Builders of packaging and handling machines need an inline planetary gearbox between a servo motor and a machine axis. The motor turns too fast and with too little torque to drive the axis directly. The axis reverses often and must stop accurately, so lost motion matters. The gearbox works in any position, among dust and splashes, and is never relubricated.

The machine has a 110 H7 bore, 30 mm deep, and four M8 threads on a 130 mm circle at 45° in a 120 mm square face. Its bolts enter from the motor side. It takes a plain 25 h7 shaft, 50 mm long, with an M10 centre thread and its shoulder at most 30 mm from the flange face.

The motor has a plain 24 mm shaft, 58 mm long, a 110 mm pilot, 6 mm high, and four M8 bolts on a 145 mm circle. The fitter must couple the shaft with hand tools after the flanges meet.

The maker is a small machine shop that cuts parts from stock. It cannot grind gear teeth and has no budget for casting patterns or moulds.

| Need | Target or limit |
|---|---|
| Volume | 400 a year |
| Reduction | 5:1, same direction |
| Motor speed | 3,000 rpm steady, 5,000 rpm peak |
| Output torque | 65 Nm rated, 200 Nm at an emergency stop |
| Peak shaft loads | 3,300 N sideways at mid-length, 1,600 N axially |
| Shaft bearing life | 20,000 h at 600 rpm with 1,500 N steady side load |
| Lost motion at output, 20 °C | 10 arcmin at most |
| Length with shaft | 215 mm at most |
| Mass | 8 kg at most |
| Protection, motor fitted | IP54 |
| Temperature | −10 °C start, 90 °C body |
| Factory cost | €450 at most |

The designer's answer:

## Loads to carry

1. **Design loads.** I size for 76 Nm rated, 228 Nm at an emergency stop, 3,780 N sideways and 1,890 N axially, each at least 14% above the brief. The motor side then sees 228 / 5 = 46 Nm, and the fixed gear must hold 228 − 46 = 182 Nm. At 600 rpm, 76 Nm is 4.8 kW. If 3% is lost, about 150 W must leave, mainly through the machine flange.

## Five to one behind a 120 mm flange

2. **Tooth numbers.** One stage gives 1 + ring teeth / sun teeth. Module 1 with 24, 36 and 96 teeth gives 5:1, and (24 + 96) / 3 = 40 lets three planets sit evenly. In the same 96 mm ring pitch circle, module 1.5 needs 16 and 64 teeth, whose sum does not divide by three. Module 2 needs a 12-tooth sun, which a standard hob undercuts.

3. **Tooth strength.** The planets sit on a 30 mm radius. Each pin carries 228,000 / (3 × 30) = 2,530 N and each mesh half of that. By the Lewis formula, the sun's tooth root sees 1,270 / (18 × 1 × 0.34) = 207 MPa, before stress raisers.

4. **Unground teeth.** Case-hardened gears distort in the quench and then need grinding, which the shop cannot do and the €450 aim discourages. Sun and planets are hobbed from tempered 31CrMoV9 and nitrided without a quench. Straight teeth also put no axial load on the planets.

## A side load beyond the flange

5. **Bearings either side of the planets.** A 6207 in front and a 6008 behind stand 62.5 mm apart. The side load acts 38.5 mm ahead of the front one, which carries 3,780 × 101 / 62.5 = 6,110 N. With both bearings ahead of the planets, the same span makes the box about 36 mm longer, or some 228 mm. Cut to 215 mm, the span falls to about 49 mm and the front bearing's load rises by a tenth.

6. **Balls, not taper rollers.** Taper rollers carry more but need preload and separate shaft seals. Sealed ball bearings close the gear room themselves and serve the cost aim. The price is a limited life under heavy steady side load.

7. **Shaft and carrier in one.** The 42CrMo4 shaft has two cheeks, so each pin is held at both ends. At the root of the 25 mm end, 228 Nm gives 16T / πd³ = 74 MPa in shear.

## A steel gear in warm aluminium

8. **Aluminium bodies.** The motor adapter alone holds about 0.8 litre of metal: 2.2 kg in 6061 aluminium, 6.3 kg in steel. Steel would break the 8 kg limit.

9. **Shrink fit plus knurl.** The 42CrMo4 ring gear is 0.090 to 0.147 mm larger than its seat. At 90 °C the aluminium outgrows it by 108 × 70 × 11.3 × 10⁻⁶ = 0.085 mm, so the loosest pair has almost no grip left. An 8 mm straight knurl therefore cuts its own splines in the housing. The 182 Nm puts an estimated 6 MPa on their flanks.

10. **Rear bearing centred by the ring gear.** A seat in the aluminium adapter would add the play of the joint and loosen when warm. A C45 plate pressed into the ring gear is steel in steel and keeps its fit.

## Gripping a plain shaft from the side

11. **Sun and motor socket in one piece.** A separate coupling adds a second clamped joint. With the same 14 mm grip and 7 mm of free slot, it takes 21 of the 23 mm of spare length. Instead the socket's end reaches 11 mm into the hollow output shaft.

12. **Clamp ring.** A slit ring squeezes four fingers on to the motor shaft. Its M6 screw lies 20 mm off the axis, in line with a 16 mm side hole, so a key reaches it once the motor is bolted on. A pin, pressed into the ring and loose in the socket, keeps the slack ring in place.

## Grease in, splashes out, bolts within reach

13. **Seals.** Bearing seals close both ends of the gear room. One O-ring seals the body joint, and two more seal the bearings' outer rings in aluminium. Each 2 mm cord is squeezed to 1.5 mm, or 25%. A ribbed plug shuts the key hole.

14. **Corner pockets.** Four pockets, 30.5 mm high, leave a 13 mm flange. An M8 x 25 bolt swings in and engages 12 mm, less its washer.

## Making 400 a year

- **Housing and adapter:** sawn square bar, turned, drilled and painted; the housing's pockets are milled. Fits stay bare. No patterns are needed.
- **Output shaft:** turned; windows milled, pin bores reamed, journals ground in one holding. Reliefs let the wheel run out.
- **Ring gear:** turned and knurled from tube, broached, nitrided, then ground on its seats. The teeth must run right through.
- **Planets and sun:** turned, hobbed and nitrided, then ground in the planets' bores, which are raceways, and on the sun's seats. The sun needs a neck for the hob.
- **Planet pins:** 100Cr6, turned, hardened and ground, as the needles' inner raceway.
- **Bearing plate and spacer:** turned C45.
- **Clamp ring:** turned 42CrMo4, then drilled, tapped and slit.
- **Thrust washers and nameplate:** laser-cut spring steel and aluminium foil.
- **Bought:** three ball bearings, three needle cages, four retaining rings, shim, O-rings, screws, spring pin and plug.

## Assembly

1. Warm the housing to 100 °C and press in the ring gear. Lay in the front O-ring.
2. Put planets, needle cages and washers into the carrier; push the pins to their stops and add the spacer.
3. Slide the carrier into mesh. Press on the front bearing and fit its retaining ring.
4. Press in the bearing plate. Fit the shim, picked for 0.05 to 0.15 mm of shaft end play, then the rear bearing and its ring.
5. Fit the input bearing and its ring to the sun, and this unit with its O-ring and bore ring to the adapter. Add clamp ring, pin and screw.
6. Add about 40 ml of grease and the joint O-ring. Guide the sun into mesh through the carrier's 27 mm bore and fit the four adapter screws.
7. Run in, measure lost motion, and fit plug and nameplate.

## Check against the brief

| Target | Verdict |
|---|---|
| 400 a year | Process suits it: stock material, no patterns or moulds; the shop's machine hours are still to be added up |
| 5:1, same direction | Met, exactly 5:1 |
| 3,000 and 5,000 rpm | To be tested, with heating |
| 65 and 200 Nm | To be tested: tooth life, and clamp grip, estimated at 70 Nm against 46 Nm |
| Peak 3,300 N and 1,600 N | To be tested: the side load tries to tilt the bearing plate, which only its short press fit holds; the grip of the loosest fit, 0.01 mm, must first be worked out against 2,330 N × 12.5 mm = 29 Nm, and if it falls short, the adapter's spigot, now 0.5 mm away, must back the plate's rim; at 3,780 N the front bearing keeps a static safety of 15.3 / 6.1 = 2.5; at 1,890 N its retaining-ring groove sees 18 MPa |
| 20,000 h at 1,500 N | Not shown at 90 °C: front bearing load 2,420 N, (27 / 2.42)³ million turns, about 38,000 h by basic rating; thin warm oil and the sealed bearing's grease life can cut this and must be worked out with its maker |
| 10 arcmin | To be tested; estimated at 6 to 9, and up to 9.7 at 90 °C |
| 215 mm | Met, 192 mm |
| 8 kg | Met, 7.25 kg |
| IP54 | To be tested |
| −10 to 90 °C | Ring gear fit worked above; the front bearing's seat, drawn 0.02 mm tight, ends about 0.04 mm loose at 90 °C, so whether the O-ring still stops creep is to be worked out; seals and body temperature to be tested |
| Lubricated for life, any position | To be tested |
| Machine face | Met: 24 mm pilot in a 30 mm deep bore, shaft shoulder 26 mm from the flange, 30 mm allowed |
| Motor face, hand tools | Met: 7 mm recess for the 6 mm pilot, 59 mm of room for the 58 mm shaft, key hole at the side |
| €450 | Not costed, so parts and labour must be priced before release; bar stock, unground teeth and sealed ball bearings serve it |

Three trade-offs remain. Held steadily at 600 rpm, the 3,300 N peak load would wear out the front bearing in about 3,600 h. The flange bolts need a stub-arm key and small washers. The 24 mm pilot, which houses the front bearing, needs a deep machine bore.

design.py (build123d, millimetres) builds the pieces and their assembly, and ends with product, the parts list, where each made piece names the folder of its shop programs. Its other words: bodies: what moves as one, the first standing still; joins: how the copies of a body hold; joints: a tree, each at 0 in the pose drawn; flexible: thin and springy; couples: gears, screws, belts and cables; order: each copy with the way it comes from, and how far; show: about six seconds of the product at work; stands: false if it is held, hung or bolted down; mounted: what a wall, door or bench holds; planet: wheels on a carrier; part_of: the larger machine; yearly: how many are made in a year; spec: the ratings, loads, sizes and flows of such a product; fills: oil, gas, sand, potting or vacuum in a vessel, not drawn; tolerances: datums, sizes and fits that matter, by piece.

FILE: design.py
"""Inline planetary servo gearbox, size 120, one stage, 5:1. It stands on its motor face, shaft up."""
from math import acos, cos, pi, radians, sin, tan

from build123d import *


# Standard parts
FRONT_BEARING = FRONT_D, FRONT_OD, FRONT_W = 35, 72, 17  # 6207
REAR_BEARING = REAR_D, REAR_OD, REAR_W = 40, 68, 15  # 6008
INPUT_BEARING = INPUT_D, INPUT_OD, INPUT_W = 30, 55, 13  # 6006
CLIPS = {  # DIN 471 and 472, by seat: groove diameter, groove width, thickness, back, lug, eye
    30: (28.6, 1.6, 1.5, 3.5, 5, 2),
    35: (33, 1.6, 1.5, 3.9, 5.6, 2.5),
    40: (37.5, 1.85, 1.75, 4.4, 6, 2.5),
    55: (58, 2.15, 2, 5, 6.8, 2.5),
}
CLIP_GAP, FRONT_CLIP_ANGLE, SEAL_RECESS = 2, -57, 0.3
NEEDLE_OD, NEEDLE_W, NEEDLE_PLAY = 18, 17, 0.01  # K 14x18x17, its needles sorted to this play
SHIM_ID, SHIM_T = 55, 0.5  # DIN 988, picked for 0.05 to 0.15 of end play
SPRING_PIN_D, SPRING_PIN_L, SPRING_PIN_WALL = 3, 12, 0.6  # ISO 8752
SEAL_CORD, SEAL_DEPTH, SEAL_GROOVE_W, SEAL_AT = 2, 1.5, 2.65, 3.5  # all three O-rings
M6, M8, M10 = 6, 8, 10
CORE = {M6: 5, M8: 6.8, M10: 8.5}  # tap drills
M6_HOLE, M6_COUNTERBORE, M6_HEAD, M6_KEY, M6_SOCKET = 6.6, 11, 10, 5, 3.3

# Fits and edges
K5, N7, PRESS, PLATE_PRESS, SHRINK = 0.01, 0.02, 0.025, 0.05, 0.1  # interference
RING_SEAT_K7, RING_LAND_LIMITS = [-0.025, 0.01], [0, 0.022]  # the ring gear stays tight in the aluminium at 90 C
SLIP, CLAMP_PLAY, LOOSE = 0.02, 0.05, 0.1  # play
PILOT_H7, SHAFT_H7, SOCKET_F6, RECESS_G7 = -0.02, -0.01, 0.025, 0.03  # within each tolerance
EDGE, LEAD_IN = 0.5, 1
RELIEF_W, RELIEF = 2, 0.6  # wheel run-out at ground shoulders

# Gears
MODULE, PRESSURE_ANGLE, THINNING = 1, 20, 0.02  # with the needles' play, 6 arcmin of backlash at the output
RING_THINNING = THINNING + 0.03  # the shrink fit closes the ring and takes the extra back
DEDENDUM, ROOT_R = 1.25 * MODULE, 0.3 * MODULE
SUN_TEETH, PLANET_TEETH, PLANETS = 24, 36, 3
RING_TEETH = SUN_TEETH + 2 * PLANET_TEETH
RATIO = 1 + RING_TEETH / SUN_TEETH
ORBIT = MODULE * (SUN_TEETH + PLANET_TEETH) / 2
SUN_TIP_D, PLANET_TIP_D, RING_TIP_D = MODULE * (SUN_TEETH + 2), MODULE * (PLANET_TEETH + 2), MODULE * (RING_TEETH - 2)
PLANET_W, GEAR_W, RACEWAY_D = 18, 20, NEEDLE_OD + NEEDLE_PLAY
PIN_D, PIN_L, PIN_END_D, PIN_SUNK, KNOCK_OUT_D = 14, 36, 13.4, 0.2, 8
WASHER_ID, WASHER_OD, WASHER_T, END_PLAY = 14.3, 26, 1, 0.2
RING_OD, RING_H, SKIRT_ID = 108, 30, 100
SKIRT_H = RING_H - GEAR_W
KNURL_L, KNURL_DEPTH, CHIP_GROOVE_D, CHIP_GROOVE_W = 8, 0.25, 107, 3  # straight knurl, pitch 1, its crests as high as it is deep; drawn plain

# Housing; its face is planetary square 120: pilot 110 h7, four holes on 130, with a taller pilot than most
CORNERS, CORNER_ANGLE = 4, 45
HOUSING_W, HOUSING_CORNER_D, HOUSING_H = 120, 150, 59
PILOT_D, PILOT_H, BOLT_CIRCLE, BOLT_HOLE = 110, 24, 130, 9  # an M8x25 swings in from the pocket
HOUSING_TOP = HOUSING_H + PILOT_H
POCKET_R, POCKET_WALL_R, POCKET_AT, POCKET_H = 50, 57.5, 15.5, 30.5
FRONT_SEAT_DEPTH = 20
FRONT_SEAT_AT = HOUSING_TOP - FRONT_SEAT_DEPTH
FRONT_LIP_D, LIP_T, ROOM_D, RING_DEPTH, SPIGOT_D, MOUTH_DEPTH, SEAL_LEAD = 65, 3, 90, 49, 110, 18.5, 2
LABEL_W, LABEL_H, LABEL_T, LABEL_R = 35, 30, 0.3, 1

# Adapter; its face is servo 130 input: recess 110, four M8 on 145, shaft 24 x 58
ADAPTER_W, ADAPTER_CORNER_D, ADAPTER_H = 140, 185, 57
RECESS_D, RECESS_H, MOTOR_CIRCLE, MOTOR_THREAD, MOTOR_DRILL = 110, 7, 145, 18, 22
CLAMP_ROOM_D, CLAMP_ROOM_H, INPUT_LIP_D = 96, 33, 50
SPIGOT_H, SPIGOT_ID, SEAL_BORE = 12.5, 94, 105
SEAL_D = SPIGOT_D - 2 * SEAL_DEPTH
SCREW_CIRCLE, SCREW_ANGLE, SCREW_L, SCREW_SEAT, SCREW_THREAD, SCREW_DRILL = 126, 35, 40, 26.5, 11.5, 13.2
PLUG_Y, PLUG_Z, PLUG_D, PLUG_T, PLUG_EDGE_R = 20, 23, 20, 3, 1.2  # in line with the clamp screw
ACCESS_D, PLUG_L, PLUG_ID, PLUG_SHANK_D, PLUG_RIB_D, PLUG_RIB_T, PLUG_RIBS = 16, 10, 11, 14, 17, 0.6, (3, 5.5, 8)

# Bearing plate, the sun's clamping hub and the clamp ring
PLATE_D, PLATE_RIM_T, PLATE_BOSS_D, PLATE_SPIGOT_ID, PLATE_SPIGOT_H, REAR_LIP_D, REAR_LIP_T = 107, 6, 86, 92, 5, 63, 2
PULLER_D, PULLER_AT, PULLER_W = 80, 4, 5
PLATE_H = REAR_W + SHIM_T + REAR_LIP_T
MOTOR_SHAFT_D, MOTOR_SHAFT_ROOM = 24, 59
HUB_D, HUB_COLLAR_D, HUB_CLIP_LAND, HUB_FLOOR, SLOT_W, SLOT_L, WAIST_L = 28, 36, 5, 4, 1.5, 21, 3
NECK_D, NECK_R = 20, 2
CLAMP_OD, CLAMP_H, SLIT_W, CLAMP_SEAT, CLAMP_SCREW_L, BALANCE_FLAT, KEEPER_HOLE = 54, 14, 1.5, 10, 20, 24.5, 3.4

# Heights above the motor face
FRONT_Z = ADAPTER_H + FRONT_SEAT_AT
RING_Z = ADAPTER_H + RING_DEPTH - RING_H
MESH_Z = RING_Z + RING_H - GEAR_W / 2
REAR_Z = RING_Z - PLATE_H
INPUT_Z = CLAMP_ROOM_H + LIP_T
HUB_Z = PLUG_Z - CLAMP_H / 2

# Sun gear; lengths run from its motor end
HUB_SHOULDER, SOCKET_L, SUN_L = INPUT_Z - HUB_Z, MOTOR_SHAFT_ROOM - HUB_Z, MESH_Z + GEAR_W / 2 - HUB_Z
HUB_COLLAR_AT, HUB_JOURNAL_END = CLAMP_H + WAIST_L, HUB_SHOULDER + INPUT_W + HUB_CLIP_LAND
HUB_L, TEETH_AT = SOCKET_L + HUB_FLOOR, SUN_L - GEAR_W

# Output shaft with its planet carrier; lengths run from its rear end
SHAFT_D, SHAFT_L, SHAFT_FILLET, COLLAR_H = 25, 50, 1, 5  # 25 h7
CENTRE_D, CENTRE_THREAD, CENTRE_DRILL = 16, 22, 30  # after DIN 332 D M10, with one plain cone
TAIL_L, SPACER_OD, FRONT_SHOULDER_D = 6.5, 49, 43
CARRIER_D, CARRIER_BELOW, CARRIER_ABOVE, WINDOW_W, WINDOW_R = 85, 18.5, 19.5, 46, 6.5
HUB_ROOM_D, HUB_ROOM_L, FUNNEL_L, SUN_GUIDE_D, SUN_ROOM_L = 32, 12, 5, 27, 56
WINDOW_H = PLANET_W + 2 * WASHER_T + END_PLAY
SHAFT_Z = REAR_Z - TAIL_L
CARRIER_AT, FRONT_SHOULDER = MESH_Z - SHAFT_Z, FRONT_Z - SHAFT_Z
REAR_CHEEK, FRONT_CHEEK = CARRIER_AT - CARRIER_BELOW, CARRIER_AT + CARRIER_ABOVE
PIN_FLOOR, PIN_DRILL, UNREAMED = REAR_CHEEK + PIN_SUNK + PIN_L, PIN_D - 0.25, 0.5
SPACER_T = REAR_CHEEK - TAIL_L - REAR_W
REAR_GROOVE_AT = TAIL_L - CLIPS[REAR_D][2]  # each circlip lies against its groove's working flank
FRONT_GROOVE_AT = FRONT_SHOULDER + FRONT_W + CLIPS[FRONT_D][2] - CLIPS[FRONT_D][1]
COLLAR_TOP = FRONT_SHOULDER + FRONT_W + COLLAR_H
SHAFT_TIP = COLLAR_TOP + SHAFT_L

STANDING = (Align.CENTER, Align.CENTER, Align.MIN)


def boss(d, start, end, mode=Mode.ADD):
    with Locations((0, 0, start)):
        Cylinder(d / 2, end - start, align=STANDING, mode=mode)


def bore(d, start, end):
    boss(d, start, end, Mode.SUBTRACT)


def groove(root_d, outer_d, start, width):
    with Locations((0, 0, start)):
        add(make_tube(root_d, outer_d, width), mode=Mode.SUBTRACT)


def cone(start_d, end_d, start, length, mode=Mode.SUBTRACT):
    with Locations((0, 0, start)):
        Cone(start_d / 2, end_d / 2, length, align=STANDING, mode=mode)


def seat_groove(seat_d, floor):
    """For the O-ring that seals a bearing's outer ring, and keeps it from creeping in warm aluminium."""
    bore(seat_d + 2 * SEAL_DEPTH, floor + SEAL_AT - SEAL_GROOVE_W / 2, floor + SEAL_AT + SEAL_GROOVE_W / 2)


def rims(part, *places):
    """The round edges at each (diameter, height)."""
    return [e for e in part.edges().filter_by(GeomType.CIRCLE) for d, z in places
            if abs(2 * e.radius - d) < 0.1 and abs(e.arc_center.Z - z) < 0.01]


def polar(r, angle):
    return r * cos(angle), r * sin(angle)


def gear_outline(teeth, inner=False):
    """Involute teeth with round roots, one on +x; for an inner gear, the hole with its gaps."""
    pitch = MODULE * teeth / 2
    base = pitch * cos(radians(PRESSURE_ANGLE))
    low, high = (pitch - MODULE, pitch + DEDENDUM) if inner else (pitch - DEDENDUM, pitch + MODULE)
    width = pi * MODULE / 2 + (RING_THINNING if inner else -THINNING)

    def half_angle(r):
        at_pitch, here = acos(base / pitch), acos(base / r)
        return width / 2 / pitch + tan(at_pitch) - at_pitch - tan(here) + here

    foot = low if inner else max(low + ROOT_R, base)
    radii = [foot + (high - foot) * i / 4 for i in range(5)]
    with BuildSketch() as tooth:
        with BuildLine():
            left = Spline([polar(r, half_angle(r)) for r in radii])
            right = Spline([polar(r, -half_angle(r)) for r in radii])
            ThreePointArc(left @ 1, (high, 0), right @ 1)
            Polyline(left @ 0, (left @ 0) * 0.9, (right @ 0) * 0.9, right @ 0)
        make_face()
    with BuildSketch() as outline:
        Circle(low)
        with PolarLocations(0, teeth):
            add(tooth.sketch)
        root = high if inner else low
        fillet([v for v in outline.vertices() if abs(Vector(v).length - root) < 0.01], ROOT_R)
    return outline.sketch


def make_housing():
    with BuildPart() as housing:
        with BuildSketch():
            Rectangle(HOUSING_W, HOUSING_W)
            Circle(HOUSING_CORNER_D / 2, mode=Mode.INTERSECT)
        extrude(amount=HOUSING_H)
        boss(PILOT_D + PILOT_H7, HOUSING_H, HOUSING_TOP)
        with PolarLocations(POCKET_WALL_R + POCKET_R, CORNERS, CORNER_ANGLE):  # room for the flange bolts
            bore(2 * POCKET_R, POCKET_AT, POCKET_AT + POCKET_H)
        with PolarLocations(BOLT_CIRCLE / 2, CORNERS, CORNER_ANGLE):
            bore(BOLT_HOLE, POCKET_AT + POCKET_H, HOUSING_H)
        bore(SPIGOT_D, 0, MOUTH_DEPTH)
        cone(SPIGOT_D + 2 * LEAD_IN, SPIGOT_D, 0, SEAL_LEAD)  # lead-in for the O-ring
        bore(RING_OD, 0, RING_DEPTH)
        bore(ROOM_D, 0, FRONT_SEAT_AT - LIP_T)
        bore(FRONT_LIP_D, 0, HOUSING_TOP)
        bore(FRONT_OD - N7, FRONT_SEAT_AT, HOUSING_TOP)  # housing seat 6207
        seat_groove(FRONT_OD, FRONT_SEAT_AT)
        with PolarLocations(SCREW_CIRCLE / 2, CORNERS, SCREW_ANGLE):
            bore(M6, 0, SCREW_THREAD)
            bore(CORE[M6], 0, SCREW_DRILL)
        chamfer(rims(housing, (PILOT_D, HOUSING_TOP)), LEAD_IN)
        chamfer(rims(housing, (FRONT_OD, HOUSING_TOP), (RING_OD, MOUTH_DEPTH)), EDGE)
    return housing.part


def make_motor_adapter():
    top = ADAPTER_H + SPIGOT_H
    clip_d, clip_w = CLIPS[INPUT_OD][:2]
    with BuildPart() as adapter:
        with BuildSketch():
            Rectangle(ADAPTER_W, ADAPTER_W)
            Circle(ADAPTER_CORNER_D / 2, mode=Mode.INTERSECT)
        extrude(amount=ADAPTER_H)
        boss(SPIGOT_D - SLIP, ADAPTER_H, top)
        groove(SEAL_D, SPIGOT_D, ADAPTER_H + SEAL_AT - SEAL_GROOVE_W / 2, SEAL_GROOVE_W)
        bore(RECESS_D + RECESS_G7, 0, RECESS_H)
        bore(CLAMP_ROOM_D, 0, CLAMP_ROOM_H)
        bore(INPUT_LIP_D, 0, top)
        bore(INPUT_OD + SLIP, INPUT_Z, top)  # housing seat 6006
        seat_groove(INPUT_OD, INPUT_Z)
        bore(clip_d, INPUT_Z + INPUT_W, INPUT_Z + INPUT_W + clip_w)
        bore(SPIGOT_ID, ADAPTER_H, top)
        with PolarLocations(MOTOR_CIRCLE / 2, CORNERS, CORNER_ANGLE):
            bore(M8, 0, MOTOR_THREAD)
            bore(CORE[M8], 0, MOTOR_DRILL)
        with PolarLocations(SCREW_CIRCLE / 2, CORNERS, SCREW_ANGLE):
            bore(M6_COUNTERBORE, 0, SCREW_SEAT)
            bore(M6_HOLE, 0, ADAPTER_H)
        with Locations(Location((0, PLUG_Y, PLUG_Z), (0, 90, 0))):  # the key's way to the clamp screw
            bore(ACCESS_D, 0, ADAPTER_W / 2)
        chamfer(rims(adapter, (SPIGOT_D, top), (RECESS_D, 0), (INPUT_OD, ADAPTER_H)), EDGE)
    return adapter.part


def make_bearing_plate():
    top = PLATE_H + PLATE_SPIGOT_H
    with BuildPart() as plate:
        boss(PLATE_BOSS_D, 0, PLATE_H)
        boss(PLATE_D, PLATE_H - PLATE_RIM_T, PLATE_H)  # clear of the housing
        boss(SKIRT_ID + PLATE_PRESS, PLATE_H, top)  # centres in the ring gear
        bore(PLATE_SPIGOT_ID, PLATE_H, top)
        bore(REAR_OD + SLIP, 0, REAR_W + SHIM_T)  # housing seat 6008
        bore(REAR_LIP_D, 0, PLATE_H)
        chamfer(rims(plate, (SKIRT_ID, top), (REAR_OD, 0), (PLATE_BOSS_D, 0)), EDGE)
        groove(PULLER_D, PLATE_D, PULLER_AT, PULLER_W)  # for a puller's claws
    return plate.part


def make_output_shaft():
    rear_d, rear_w = CLIPS[REAR_D][:2]
    front_d, front_w = CLIPS[FRONT_D][:2]
    with BuildPart() as shaft:
        boss(REAR_D + K5, 0, REAR_CHEEK)  # shaft seat 6008
        boss(CARRIER_D, REAR_CHEEK, FRONT_CHEEK)
        boss(FRONT_SHOULDER_D, FRONT_CHEEK, FRONT_SHOULDER)
        boss(FRONT_D + K5, FRONT_SHOULDER, COLLAR_TOP)  # shaft seat 6207
        boss(SHAFT_D + SHAFT_H7, COLLAR_TOP, SHAFT_TIP)
        fillet(rims(shaft, (SHAFT_D, COLLAR_TOP), (FRONT_SHOULDER_D, FRONT_CHEEK)), SHAFT_FILLET)
        chamfer(rims(shaft, (SHAFT_D, SHAFT_TIP)), LEAD_IN)
        chamfer(rims(shaft, (REAR_D, 0), (FRONT_D, COLLAR_TOP), (CARRIER_D, REAR_CHEEK), (CARRIER_D, FRONT_CHEEK)), EDGE)
        groove(rear_d, SPACER_OD, REAR_GROOVE_AT, rear_w)
        groove(front_d, FRONT_SHOULDER_D, FRONT_GROOVE_AT, front_w)
        groove(REAR_D - RELIEF, SPACER_OD, REAR_CHEEK - RELIEF_W, RELIEF_W)
        groove(FRONT_D - RELIEF, FRONT_SHOULDER_D, FRONT_SHOULDER, RELIEF_W)
        bore(HUB_ROOM_D, 0, HUB_ROOM_L)
        cone(HUB_ROOM_D, SUN_GUIDE_D, HUB_ROOM_L, FUNNEL_L)
        bore(SUN_GUIDE_D, 0, SUN_ROOM_L)  # leads the sun into mesh
        for planet in range(PLANETS):
            with BuildSketch(Plane.YZ.rotated((0, 0, 360 / PLANETS * planet))):
                with Locations((0, CARRIER_AT)):
                    RectangleRounded(WINDOW_W, WINDOW_H, WINDOW_R)
            extrude(amount=CARRIER_D, mode=Mode.SUBTRACT)
        with PolarLocations(ORBIT, PLANETS):
            cone(PIN_D + 2 * EDGE, PIN_D, REAR_CHEEK, EDGE)
            bore(PIN_D, REAR_CHEEK, CARRIER_AT)  # the raceway is pushed through this cheek; only the far one is tight
            bore(PIN_D - PRESS, CARRIER_AT, PIN_FLOOR - UNREAMED)
            bore(PIN_DRILL, CARRIER_AT, PIN_FLOOR)
            bore(KNOCK_OUT_D, CARRIER_AT, FRONT_CHEEK)
        bore(M10, SHAFT_TIP - CENTRE_THREAD, SHAFT_TIP)
        with Locations((0, 0, SHAFT_TIP)):
            CounterSinkHole(CORE[M10] / 2, CENTRE_D / 2, CENTRE_DRILL, 60)
    return shaft.part


def make_ring_gear():
    with BuildPart() as ring:
        boss(RING_OD + SHRINK, 0, RING_H)
        bore(RING_TIP_D, 0, RING_H)
        bore(SKIRT_ID, 0, SKIRT_H)
        chamfer(rims(ring, (RING_OD, 0), (RING_OD, RING_H), (SKIRT_ID, 0)), EDGE)
        chamfer(rims(ring, (RING_TIP_D, SKIRT_H)), LEAD_IN)
        bore(SKIRT_ID + RELIEF, SKIRT_H - RELIEF_W, SKIRT_H)
        groove(CHIP_GROOVE_D, SPIGOT_D, KNURL_L, CHIP_GROOVE_W)  # the knurl below cuts its own splines in the housing
        with BuildSketch():
            add(gear_outline(RING_TEETH, inner=True), rotation=180 / RING_TEETH)
        extrude(amount=RING_H, mode=Mode.SUBTRACT)
    return ring.part


def make_gear(teeth, width):
    """The teeth's ends are chamfered down to the pitch circle, so that they slide into mesh."""
    pitch = MODULE * teeth / 2
    with BuildPart() as gear:
        extrude(gear_outline(teeth), width)
        with BuildSketch(Plane.XZ):
            Polygon((0, 0), (pitch, 0), (pitch + width / 2, width / 2), (pitch, width), (0, width), align=None)
        revolve(mode=Mode.INTERSECT)
    return gear.part


def make_planet_gear():
    with BuildPart() as planet:
        add(make_gear(PLANET_TEETH, PLANET_W))
        bore(RACEWAY_D, 0, PLANET_W)  # the needles' outer raceway
    return planet.part


def make_sun_gear():  # one piece with the hub that clamps the motor shaft
    clip_d, clip_w = CLIPS[INPUT_D][:2]
    with BuildPart() as sun:
        boss(HUB_D - CLAMP_PLAY, 0, CLAMP_H)
        boss(HUB_D - RELIEF, CLAMP_H, HUB_COLLAR_AT)  # the fingers bend from here on, beyond the clamp ring
        boss(HUB_COLLAR_D, HUB_COLLAR_AT, HUB_SHOULDER)
        boss(INPUT_D + K5, HUB_SHOULDER, HUB_JOURNAL_END)  # shaft seat 6006
        boss(HUB_D, HUB_JOURNAL_END, HUB_L)
        boss(NECK_D, HUB_L, TEETH_AT)  # the hob runs out here
        fillet(rims(sun, (NECK_D, HUB_L)), NECK_R)
        bore(MOTOR_SHAFT_D + SOCKET_F6, 0, SOCKET_L)
        chamfer(rims(sun, (MOTOR_SHAFT_D, 0), (HUB_D, 0), (INPUT_D, HUB_JOURNAL_END), (HUB_D, HUB_L)), EDGE)
        bore(MOTOR_SHAFT_D + RELIEF, SOCKET_L - RELIEF_W, SOCKET_L)
        groove(INPUT_D - RELIEF, HUB_COLLAR_D, HUB_SHOULDER, RELIEF_W)
        groove(clip_d, HUB_COLLAR_D, HUB_SHOULDER + INPUT_W, clip_w)
        for angle in (0, 90):  # four fingers
            Box(2 * HUB_D, SLOT_W, SLOT_L, rotation=(0, 0, angle), align=STANDING, mode=Mode.SUBTRACT)
        with Locations(Location((0, 0, CLAMP_H / 2), (90, 0, 0))):  # the clamp ring's pin lies loosely in it
            bore(KEEPER_HOLE, 0, HUB_D)
        with Locations((0, 0, TEETH_AT)):
            add(make_gear(SUN_TEETH, GEAR_W))
    return sun.part


def make_clamp_ring():
    with BuildPart() as clamp:
        Cylinder(CLAMP_OD / 2, CLAMP_H)
        Hole(HUB_D / 2)
        chamfer(clamp.edges().filter_by(GeomType.CIRCLE), EDGE)
        split(bisect_by=Plane.XZ.offset(BALANCE_FLAT), keep=Keep.BOTTOM)
        Box(SLIT_W, CLAMP_OD, CLAMP_H, align=(Align.CENTER, Align.MIN, Align.CENTER), mode=Mode.SUBTRACT)
        with Locations(Location((0, PLUG_Y, 0), (0, 90, 0))):
            bore(M6, -CLAMP_OD, 0)
            bore(M6_HOLE, 0, CLAMP_SEAT)
            bore(M6_COUNTERBORE, CLAMP_SEAT, CLAMP_OD)
        with Locations(Rot(90, 0, 0)):  # a pin keeps the slack ring on the hub, its slit over a slot
            bore(SPRING_PIN_D, 0, CLAMP_OD)
    return clamp.part


def make_access_plug():
    with BuildPart() as plug:
        boss(PLUG_D, 0, PLUG_T)
        fillet(plug.edges().filter_by(GeomType.CIRCLE), PLUG_EDGE_R)  # a fingernail gets under the rim
        boss(PLUG_SHANK_D, -PLUG_L, 0)
        for depth in PLUG_RIBS:  # thin lips, which fold back in the hole and seal it
            boss(PLUG_RIB_D, -depth, PLUG_RIB_T - depth)
        bore(PLUG_ID, -PLUG_L, 0)
    return plug.part


def make_nameplate():
    with BuildPart() as label:
        with BuildSketch():
            RectangleRounded(LABEL_W, LABEL_H, LABEL_R)
        extrude(amount=LABEL_T)
    return label.part


def make_planet_pin():
    with BuildPart() as pin:
        boss(PIN_D, LEAD_IN, PIN_L - LEAD_IN)
        cone(PIN_END_D, PIN_D, 0, LEAD_IN, Mode.ADD)
        cone(PIN_D, PIN_END_D, PIN_L - LEAD_IN, LEAD_IN, Mode.ADD)
    return pin.part


def make_spacer():  # the rear bearing's shoulder, which also shuts the planet pins in
    return make_tube(REAR_D + LOOSE, SPACER_OD, SPACER_T)


def make_thrust_washer():
    return make_tube(WASHER_ID, WASHER_OD, WASHER_T)


def make_tube(inside, outside, length):
    with BuildPart() as tube:
        with BuildSketch():
            Circle(outside / 2)
            Circle(inside / 2, mode=Mode.SUBTRACT)
        extrude(amount=length)
    return tube.part


def make_spring_pin():
    """As it lies in its hole, the slit closed."""
    return make_tube(SPRING_PIN_D - 2 * SPRING_PIN_WALL, SPRING_PIN_D, SPRING_PIN_L)


def make_bearing(d, outside, width):
    """The inner ring, and the outer ring with its balls and seals."""
    land = 0.32 * (outside - d)
    with BuildPart() as outer:
        add(make_tube(outside - land, outside, width))
        with Locations((0, 0, SEAL_RECESS)):
            add(make_tube(d + land + 0.1, outside - land, width - 2 * SEAL_RECESS))
    return make_tube(d, d + land, width), outer.part


def make_circlip(seat):
    """As it lies in its groove, open toward +x."""
    root, _, thickness, back, lug, eye = CLIPS[seat]
    way = 1 if root < seat else -1  # out from a shaft, or in from a bore
    eye_r = (root + way * lug) / 2
    eye_x, eye_y = polar(eye_r, (lug + CLIP_GAP) / 2 / eye_r)
    seated_edge, free_edge = Circle(root / 2), Pos(-way * back / 4, 0) * Circle(root / 2 + way * back * 3 / 4)
    band = free_edge - seated_edge if way > 0 else seated_edge - free_edge
    with BuildPart() as clip:
        with BuildSketch():
            add(band)
            Rectangle(root, 2 * eye_y, align=(Align.MIN, Align.CENTER), mode=Mode.SUBTRACT)
            with Locations((eye_x, eye_y), (eye_x, -eye_y)):
                Circle(lug / 2 - 0.05)
                Circle(eye / 2, mode=Mode.SUBTRACT)
        extrude(amount=thickness)
    return clip.part


def make_screw(length):  # ISO 4762 M6
    with BuildPart() as screw:
        boss(M6, -length, 0)
        boss(M6_HEAD, 0, M6)
        chamfer(rims(screw, (M6, -length), (M6_HEAD, M6)), EDGE)
        with BuildSketch(Plane.XY.offset(M6)):
            RegularPolygon(M6_KEY / 2, 6, major_radius=False)
        extrude(amount=-M6_SOCKET, mode=Mode.SUBTRACT)
    return screw.part


def make_o_ring(inside):
    """As it lies in its groove."""
    with BuildPart() as o_ring:
        Torus((inside + SEAL_CORD) / 2, SEAL_CORD / 2)
    return o_ring.part


if __name__ == "__main__":
    orbit = [Location((0, 0, MESH_Z)) * place for place in PolarLocations(ORBIT, PLANETS)]
    screws = [Location((0, 0, SCREW_SEAT)) * place * Rot(180, 0, 0) for place in PolarLocations(SCREW_CIRCLE / 2, CORNERS, SCREW_ANGLE)]
    planet, planet_pin, washer, screw = make_planet_gear(), make_planet_pin(), make_thrust_washer(), make_screw(SCREW_L)
    needles = make_tube(PIN_D + NEEDLE_PLAY, RACEWAY_D, NEEDLE_W)
    front_inner, front_outer = make_bearing(*FRONT_BEARING)
    rear_inner, rear_outer = make_bearing(*REAR_BEARING)
    input_inner, input_outer = make_bearing(*INPUT_BEARING)
    assembly = Compound(children=[
        Location((0, 0, ADAPTER_H)) * make_housing(),  # Housing-1
        Location((0, 0, 0)) * make_motor_adapter(),  # Motor adapter-1
        Location((0, 0, REAR_Z)) * make_bearing_plate(),  # Bearing plate-1
        Location((0, 0, RING_Z)) * make_ring_gear(),  # Ring gear-1
        Location((0, 0, SHAFT_Z)) * make_output_shaft(),  # Output shaft-1
        *[place * Location((0, 0, -PLANET_W / 2), 180 / PLANET_TEETH) * planet for place in orbit],  # Planet gear
        *[place * Location((0, 0, PIN_SUNK - CARRIER_BELOW)) * planet_pin for place in orbit],  # Planet pin
        *[place * Location((0, 0, -NEEDLE_W / 2)) * needles for place in orbit],  # Needle cage
        *[place * Location((0, 0, z)) * washer for place in orbit for z in (-WINDOW_H / 2, WINDOW_H / 2 - WASHER_T)],  # Thrust washer
        Location((0, 0, FRONT_Z)) * front_inner,  # Front bearing inner-1
        Location((0, 0, FRONT_Z)) * front_outer,  # Front bearing outer-1
        Location((0, 0, FRONT_Z + FRONT_W), FRONT_CLIP_ANGLE) * make_circlip(FRONT_D),  # Front circlip-1
        Location((0, 0, REAR_Z)) * rear_inner,  # Rear bearing inner-1
        Location((0, 0, REAR_Z)) * rear_outer,  # Rear bearing outer-1
        Location((0, 0, REAR_Z + REAR_W)) * make_spacer(),  # Spacer-1
        Location((0, 0, REAR_Z + REAR_W)) * make_tube(SHIM_ID, REAR_OD - LOOSE, SHIM_T),  # Shim-1
        Location((0, 0, REAR_Z), (180, 0, 0)) * make_circlip(REAR_D),  # Rear circlip-1
        Location((0, 0, HUB_Z)) * make_sun_gear(),  # Sun gear-1
        Location((0, 0, INPUT_Z)) * input_inner,  # Input bearing inner-1
        Location((0, 0, INPUT_Z)) * input_outer,  # Input bearing outer-1
        Location((0, 0, INPUT_Z + INPUT_W)) * make_circlip(INPUT_D),  # Hub circlip-1
        Location((0, 0, INPUT_Z + INPUT_W)) * make_circlip(INPUT_OD),  # Bore circlip-1
        Location((0, 0, PLUG_Z)) * make_clamp_ring(),  # Clamp ring-1
        Location((CLAMP_SEAT, PLUG_Y, PLUG_Z), (0, 90, 0)) * make_screw(CLAMP_SCREW_L),  # Clamp screw-1
        Location((0, -BALANCE_FLAT, PLUG_Z), (-90, 0, 0)) * make_spring_pin(),  # Keeper pin-1
        Location((0, 0, ADAPTER_H + SEAL_AT)) * make_o_ring(SEAL_D),  # O-ring-1
        Location((0, 0, FRONT_Z + SEAL_AT)) * make_o_ring(FRONT_OD),  # Front O-ring-1
        Location((0, 0, INPUT_Z + SEAL_AT)) * make_o_ring(INPUT_OD),  # Input O-ring-1
        *[place * screw for place in screws],  # Adapter screw
        Location((ADAPTER_W / 2, PLUG_Y, PLUG_Z), (0, 90, 0)) * make_access_plug(),  # Access plug-1
        Location((HOUSING_W / 2, 0, ADAPTER_H + POCKET_AT + POCKET_H / 2), (0, 90, 90)) * make_nameplate(),  # Nameplate-1
    ])

EACH = range(1, PLANETS + 1)
UP, DOWN, SIDE = [0, 0, 1], [0, 0, -1], [1, 0, 0]
OUTWARD = {n: [*polar(1, 2 * pi * (n - 1) / PLANETS), 0] for n in EACH}

product = {
    "name": "Planetary servo gearbox, size 120, 5:1",
    "yearly": 400,
    "pieces": {
        "Housing": {"folder": "housing", "material": "aluminium 6061-T6", "finish": "black paint"},  # pilot and flange face are turned bright after painting
        "Motor adapter": {"folder": "motor_adapter", "material": "aluminium 6061-T6", "finish": "black paint"},
        "Bearing plate": {"folder": "bearing_plate", "material": "steel C45", "finish": "steel"},
        "Spacer": {"folder": "spacer", "material": "steel C45", "finish": "steel"},
        "Output shaft": {"folder": "output_shaft", "material": "alloy steel 42CrMo4", "finish": "steel"},
        "Ring gear": {"folder": "ring_gear", "material": "alloy steel 42CrMo4", "finish": "steel"},
        "Planet gear": {"folder": "planet_gear", "material": "nitriding steel 31CrMoV9", "finish": "steel"},
        "Sun gear": {"folder": "sun_gear", "material": "nitriding steel 31CrMoV9", "finish": "steel"},
        "Planet pin": {"folder": "planet_pin", "material": "bearing steel 100Cr6", "finish": "steel"},
        "Thrust washer": {"folder": "thrust_washer", "material": "spring steel", "finish": "steel"},
        "Clamp ring": {"folder": "clamp_ring", "material": "alloy steel 42CrMo4", "finish": "blackened steel"},
        "Nameplate": {"folder": "nameplate", "material": "aluminium 1050-H14", "finish": "aluminium"},
        "Front bearing inner": {"bought": "BEARING 6207", "suffix": "2RS C3"},
        "Front bearing outer": {"bought": "BEARING 6207", "suffix": "2RS C3", "material": "steel", "finish": "black rubber"},
        "Rear bearing inner": {"bought": "BEARING 6008", "suffix": "2RS C3"},
        "Rear bearing outer": {"bought": "BEARING 6008", "suffix": "2RS C3"},
        "Input bearing inner": {"bought": "BEARING 6006", "suffix": "2RS C3"},
        "Input bearing outer": {"bought": "BEARING 6006", "suffix": "2RS C3"},
        "Needle cage": {"bought": "needle roller bearing K 14x18x17", "material": "steel", "finish": "steel", "grams": 9},
        "Front circlip": {"bought": "circlip DIN 471 35x1.5", "material": "spring steel", "finish": "blackened steel", "flexible": True},
        "Rear circlip": {"bought": "circlip DIN 471 40x1.75", "material": "spring steel", "finish": "blackened steel", "flexible": True},
        "Hub circlip": {"bought": "circlip DIN 471 30x1.5", "material": "spring steel", "finish": "blackened steel", "flexible": True},
        "Bore circlip": {"bought": "circlip DIN 472 55x2", "material": "spring steel", "finish": "blackened steel", "flexible": True},
        "Shim": {"bought": "shim washer DIN 988 55x68x0.5", "material": "steel", "finish": "steel"},
        "Keeper pin": {"bought": f"spring pin ISO 8752 {SPRING_PIN_D}x{SPRING_PIN_L}", "material": "spring steel", "finish": "blackened steel"},
        "Access plug": {"bought": f"ribbed push-in sealing plug for a {ACCESS_D} hole, 70 Shore A", "material": "TPE", "finish": "black plastic"},
        "Clamp screw": {"bought": f"ISO4762 M6x{CLAMP_SCREW_L}"},  # class 12.9, 16 Nm once the motor shaft is in
        "Adapter screw": {"bought": f"ISO4762 M6x{SCREW_L}"},  # 8 Nm, with thread locker
        "O-ring": {"bought": f"ORING {SEAL_BORE}x{SEAL_CORD}", "material": "rubber NBR"},
        "Front O-ring": {"bought": f"ORING {FRONT_OD}x{SEAL_CORD}", "material": "rubber NBR"},
        "Input O-ring": {"bought": f"ORING {INPUT_OD}x{SEAL_CORD}", "material": "rubber NBR"},
    },
    "bodies": {
        "frame": ["Housing-1"],
        "sun": ["Sun gear-1", "Input bearing inner-1", "Hub circlip-1", "Clamp ring-1", "Clamp screw-1", "Keeper pin-1"],
        "carrier": ["Output shaft-1", "Front bearing inner-1", "Front circlip-1", "Spacer-1", "Rear bearing inner-1", "Rear circlip-1",
                    *[f"Planet pin-{n}" for n in EACH], *[f"Thrust washer-{n + 1}" for n in range(2 * PLANETS)]],
        # the washers float, and each cage rolls at a little over half its planet's speed
        **{f"planet {n}": [f"Planet gear-{n}", f"Needle cage-{n}"] for n in EACH},
    },
    "joins": [
        ["Ring gear-1", "Housing-1", "press"], ["Bearing plate-1", "Ring gear-1", "press"],  # the housing is warmed to 100 C for the ring
        ["Front bearing outer-1", "Housing-1", "press"], ["Front bearing inner-1", "Output shaft-1", "press"],
        ["Rear bearing inner-1", "Output shaft-1", "press"], ["Input bearing inner-1", "Sun gear-1", "press"],  # their outer rings slide in
        # circlips are sprung into their grooves with pliers
        ["Front circlip-1", "Output shaft-1", "snap"], ["Rear circlip-1", "Output shaft-1", "snap"],
        ["Hub circlip-1", "Sun gear-1", "snap"], ["Bore circlip-1", "Motor adapter-1", "snap"],
        ["Clamp ring-1", "Sun gear-1", "clamp"], ["Keeper pin-1", "Clamp ring-1", "press"],
        ["Access plug-1", "Motor adapter-1", "press"], ["Nameplate-1", "Housing-1", "glue"],
        *[[f"Planet pin-{n}", "Output shaft-1", "press"] for n in EACH],
    ],
    "tolerances": {
        "Housing": {"features": [{"at": [RING_OD / 2, 0, MESH_Z - ADAPTER_H], "size": RING_SEAT_K7}]},
        "Ring gear": {"features": [{"at": [(RING_OD + SHRINK) / 2, 0, MESH_Z - RING_Z], "size": RING_LAND_LIMITS},
                                   {"at": [SKIRT_ID / 2, 0, PLATE_SPIGOT_H / 2], "size": "H6"}]},
        "Bearing plate": {"features": [{"at": [(SKIRT_ID + PLATE_PRESS) / 2, 0, PLATE_H + PLATE_SPIGOT_H / 2], "size": "js7"}]},
    },
    "joints": [
        {"name": "input", "type": "hinge", "on": "frame", "moves": "sun", "at": [0, 0, INPUT_Z + INPUT_W / 2], "axis": UP},
        {"name": "output", "type": "hinge", "on": "frame", "moves": "carrier", "at": [0, 0, FRONT_Z + FRONT_W / 2], "axis": UP},
        *[{"name": f"planet {n}", "type": "hinge", "on": "carrier", "moves": f"planet {n}",
           "at": [ORBIT * OUTWARD[n][0], ORBIT * OUTWARD[n][1], MESH_Z], "axis": UP} for n in EACH],
    ],
    "couples": [
        # the carrier is driven by all three planets, which roll in the fixed ring gear
        {"follows": "output", "drive": "input", "ratio": 1 / RATIO, "between": ["Planet gear-1", "Sun gear-1"], "planet": True},
        *[{"follows": f"planet {n}", "drive": "input", "ratio": (1 / RATIO - 1) * SUN_TEETH / PLANET_TEETH,
           "between": [f"Planet gear-{n}", "Sun gear-1"], "planet": True} for n in EACH],
    ],
    "order": [
        {"put": ["Housing-1"]},
        {"put": ["Ring gear-1"], "from": DOWN, "travel": 55},
        {"put": ["Front O-ring-1"], "from": UP, "travel": 25},
        {"group": "carrier", "steps": [
            {"put": ["Output shaft-1"]},
            *[step for n in EACH for step in (
                {"group": f"planet {n}", "steps": [
                    {"put": [f"Planet gear-{n}"]},
                    {"put": [f"Needle cage-{n}"], "from": UP, "travel": 25},
                    {"put": [f"Thrust washer-{2 * n - 1}"], "from": DOWN, "travel": 10},
                    {"put": [f"Thrust washer-{2 * n}"], "from": UP, "travel": 10}]},
                {"put": [f"@planet {n}"], "from": OUTWARD[n], "travel": 45},
                {"put": [f"Planet pin-{n}"], "from": DOWN, "travel": 70})],
            {"put": ["Spacer-1"], "from": DOWN, "travel": 30}]},
        {"put": ["@carrier"], "from": DOWN, "travel": 145},
        {"put": ["Front bearing inner-1", "Front bearing outer-1"], "from": UP, "travel": 80},
        {"put": ["Front circlip-1"], "from": UP, "travel": 60},
        {"put": ["Bearing plate-1"], "from": DOWN, "travel": 35},
        {"put": ["Shim-1"], "from": DOWN, "travel": 30},
        {"put": ["Rear bearing inner-1", "Rear bearing outer-1"], "from": DOWN, "travel": 30},
        {"put": ["Rear circlip-1"], "from": DOWN, "travel": 15},
        {"group": "input side", "steps": [
            {"put": ["Motor adapter-1"]},
            {"put": ["Input O-ring-1"], "from": UP, "travel": 35},
            {"group": "sun", "steps": [
                {"put": ["Sun gear-1"]},
                {"put": ["Input bearing inner-1", "Input bearing outer-1"], "from": UP, "travel": 80},
                {"put": ["Hub circlip-1"], "from": UP, "travel": 65}]},
            {"put": ["@sun"], "from": UP, "travel": 60},
            {"put": ["Bore circlip-1"], "from": UP, "travel": 65},
            {"put": ["Clamp ring-1"], "from": DOWN, "travel": 40},
            {"put": ["Keeper pin-1"], "path": [[0, -15, 0], [0, 0, -30]]},  # squeezed in flush with pliers
            {"put": ["Clamp screw-1"], "from": SIDE, "travel": 90},
            {"put": ["O-ring-1"], "from": UP, "travel": 55}]},
        {"put": ["@input side"], "from": DOWN, "travel": 65},
        {"put": [f"Adapter screw-{n + 1}" for n in range(CORNERS)], "from": DOWN, "travel": 75},
        {"put": ["Access plug-1"], "from": SIDE, "travel": 15},
        {"put": ["Nameplate-1"], "from": SIDE, "travel": 15},
    ],
    "show": [{"move": {"input": 360 * RATIO}, "seconds": 4, "steady": True}, {"move": {"input": 180 * RATIO}, "seconds": 2}],
    "fills": [{"in": "Housing-1", "of": "grease", "litres": 0.04}],
    "part_of": "servo drive of a machine axis",
    "stands": False,
    "mounted": ["Housing-1"],
    "spec": {
        "size": [ADAPTER_W + PLUG_T, ADAPTER_W, SHAFT_Z + SHAFT_TIP],
        "grams": 7250,
        "ip": 54,  # with the motor bolted on
        "mates": [["Housing-1", "planetary square 115", [0, 0, ADAPTER_H + HOUSING_H], UP], ["Motor adapter-1", "servo 130 input"]],
        "work": [{"drive": "input", "by": "motor", "out": "output", "travel": 360 / RATIO, "newtons": 76000, "rated": 16000}],  # N mm
        "loads": [{"joint": "output", "newton_metres": 228},  # emergency stop, three times the rated torque
                  {"on": "Output shaft-1", "newtons": 1890, "way": DOWN, "at": [0, 0, SHAFT_Z + SHAFT_TIP]},
                  {"on": "Output shaft-1", "newtons": 3780, "way": SIDE, "at": [0, 0, SHAFT_Z + SHAFT_TIP - SHAFT_L / 2]}],
        # these are peak loads, with a static safety of 2.5 in the front bearing; it lasts 20,000 hours under
        # a steady side load of 3,300 N at 100 rpm, or of 1,850 N at 600 rpm
    },
}
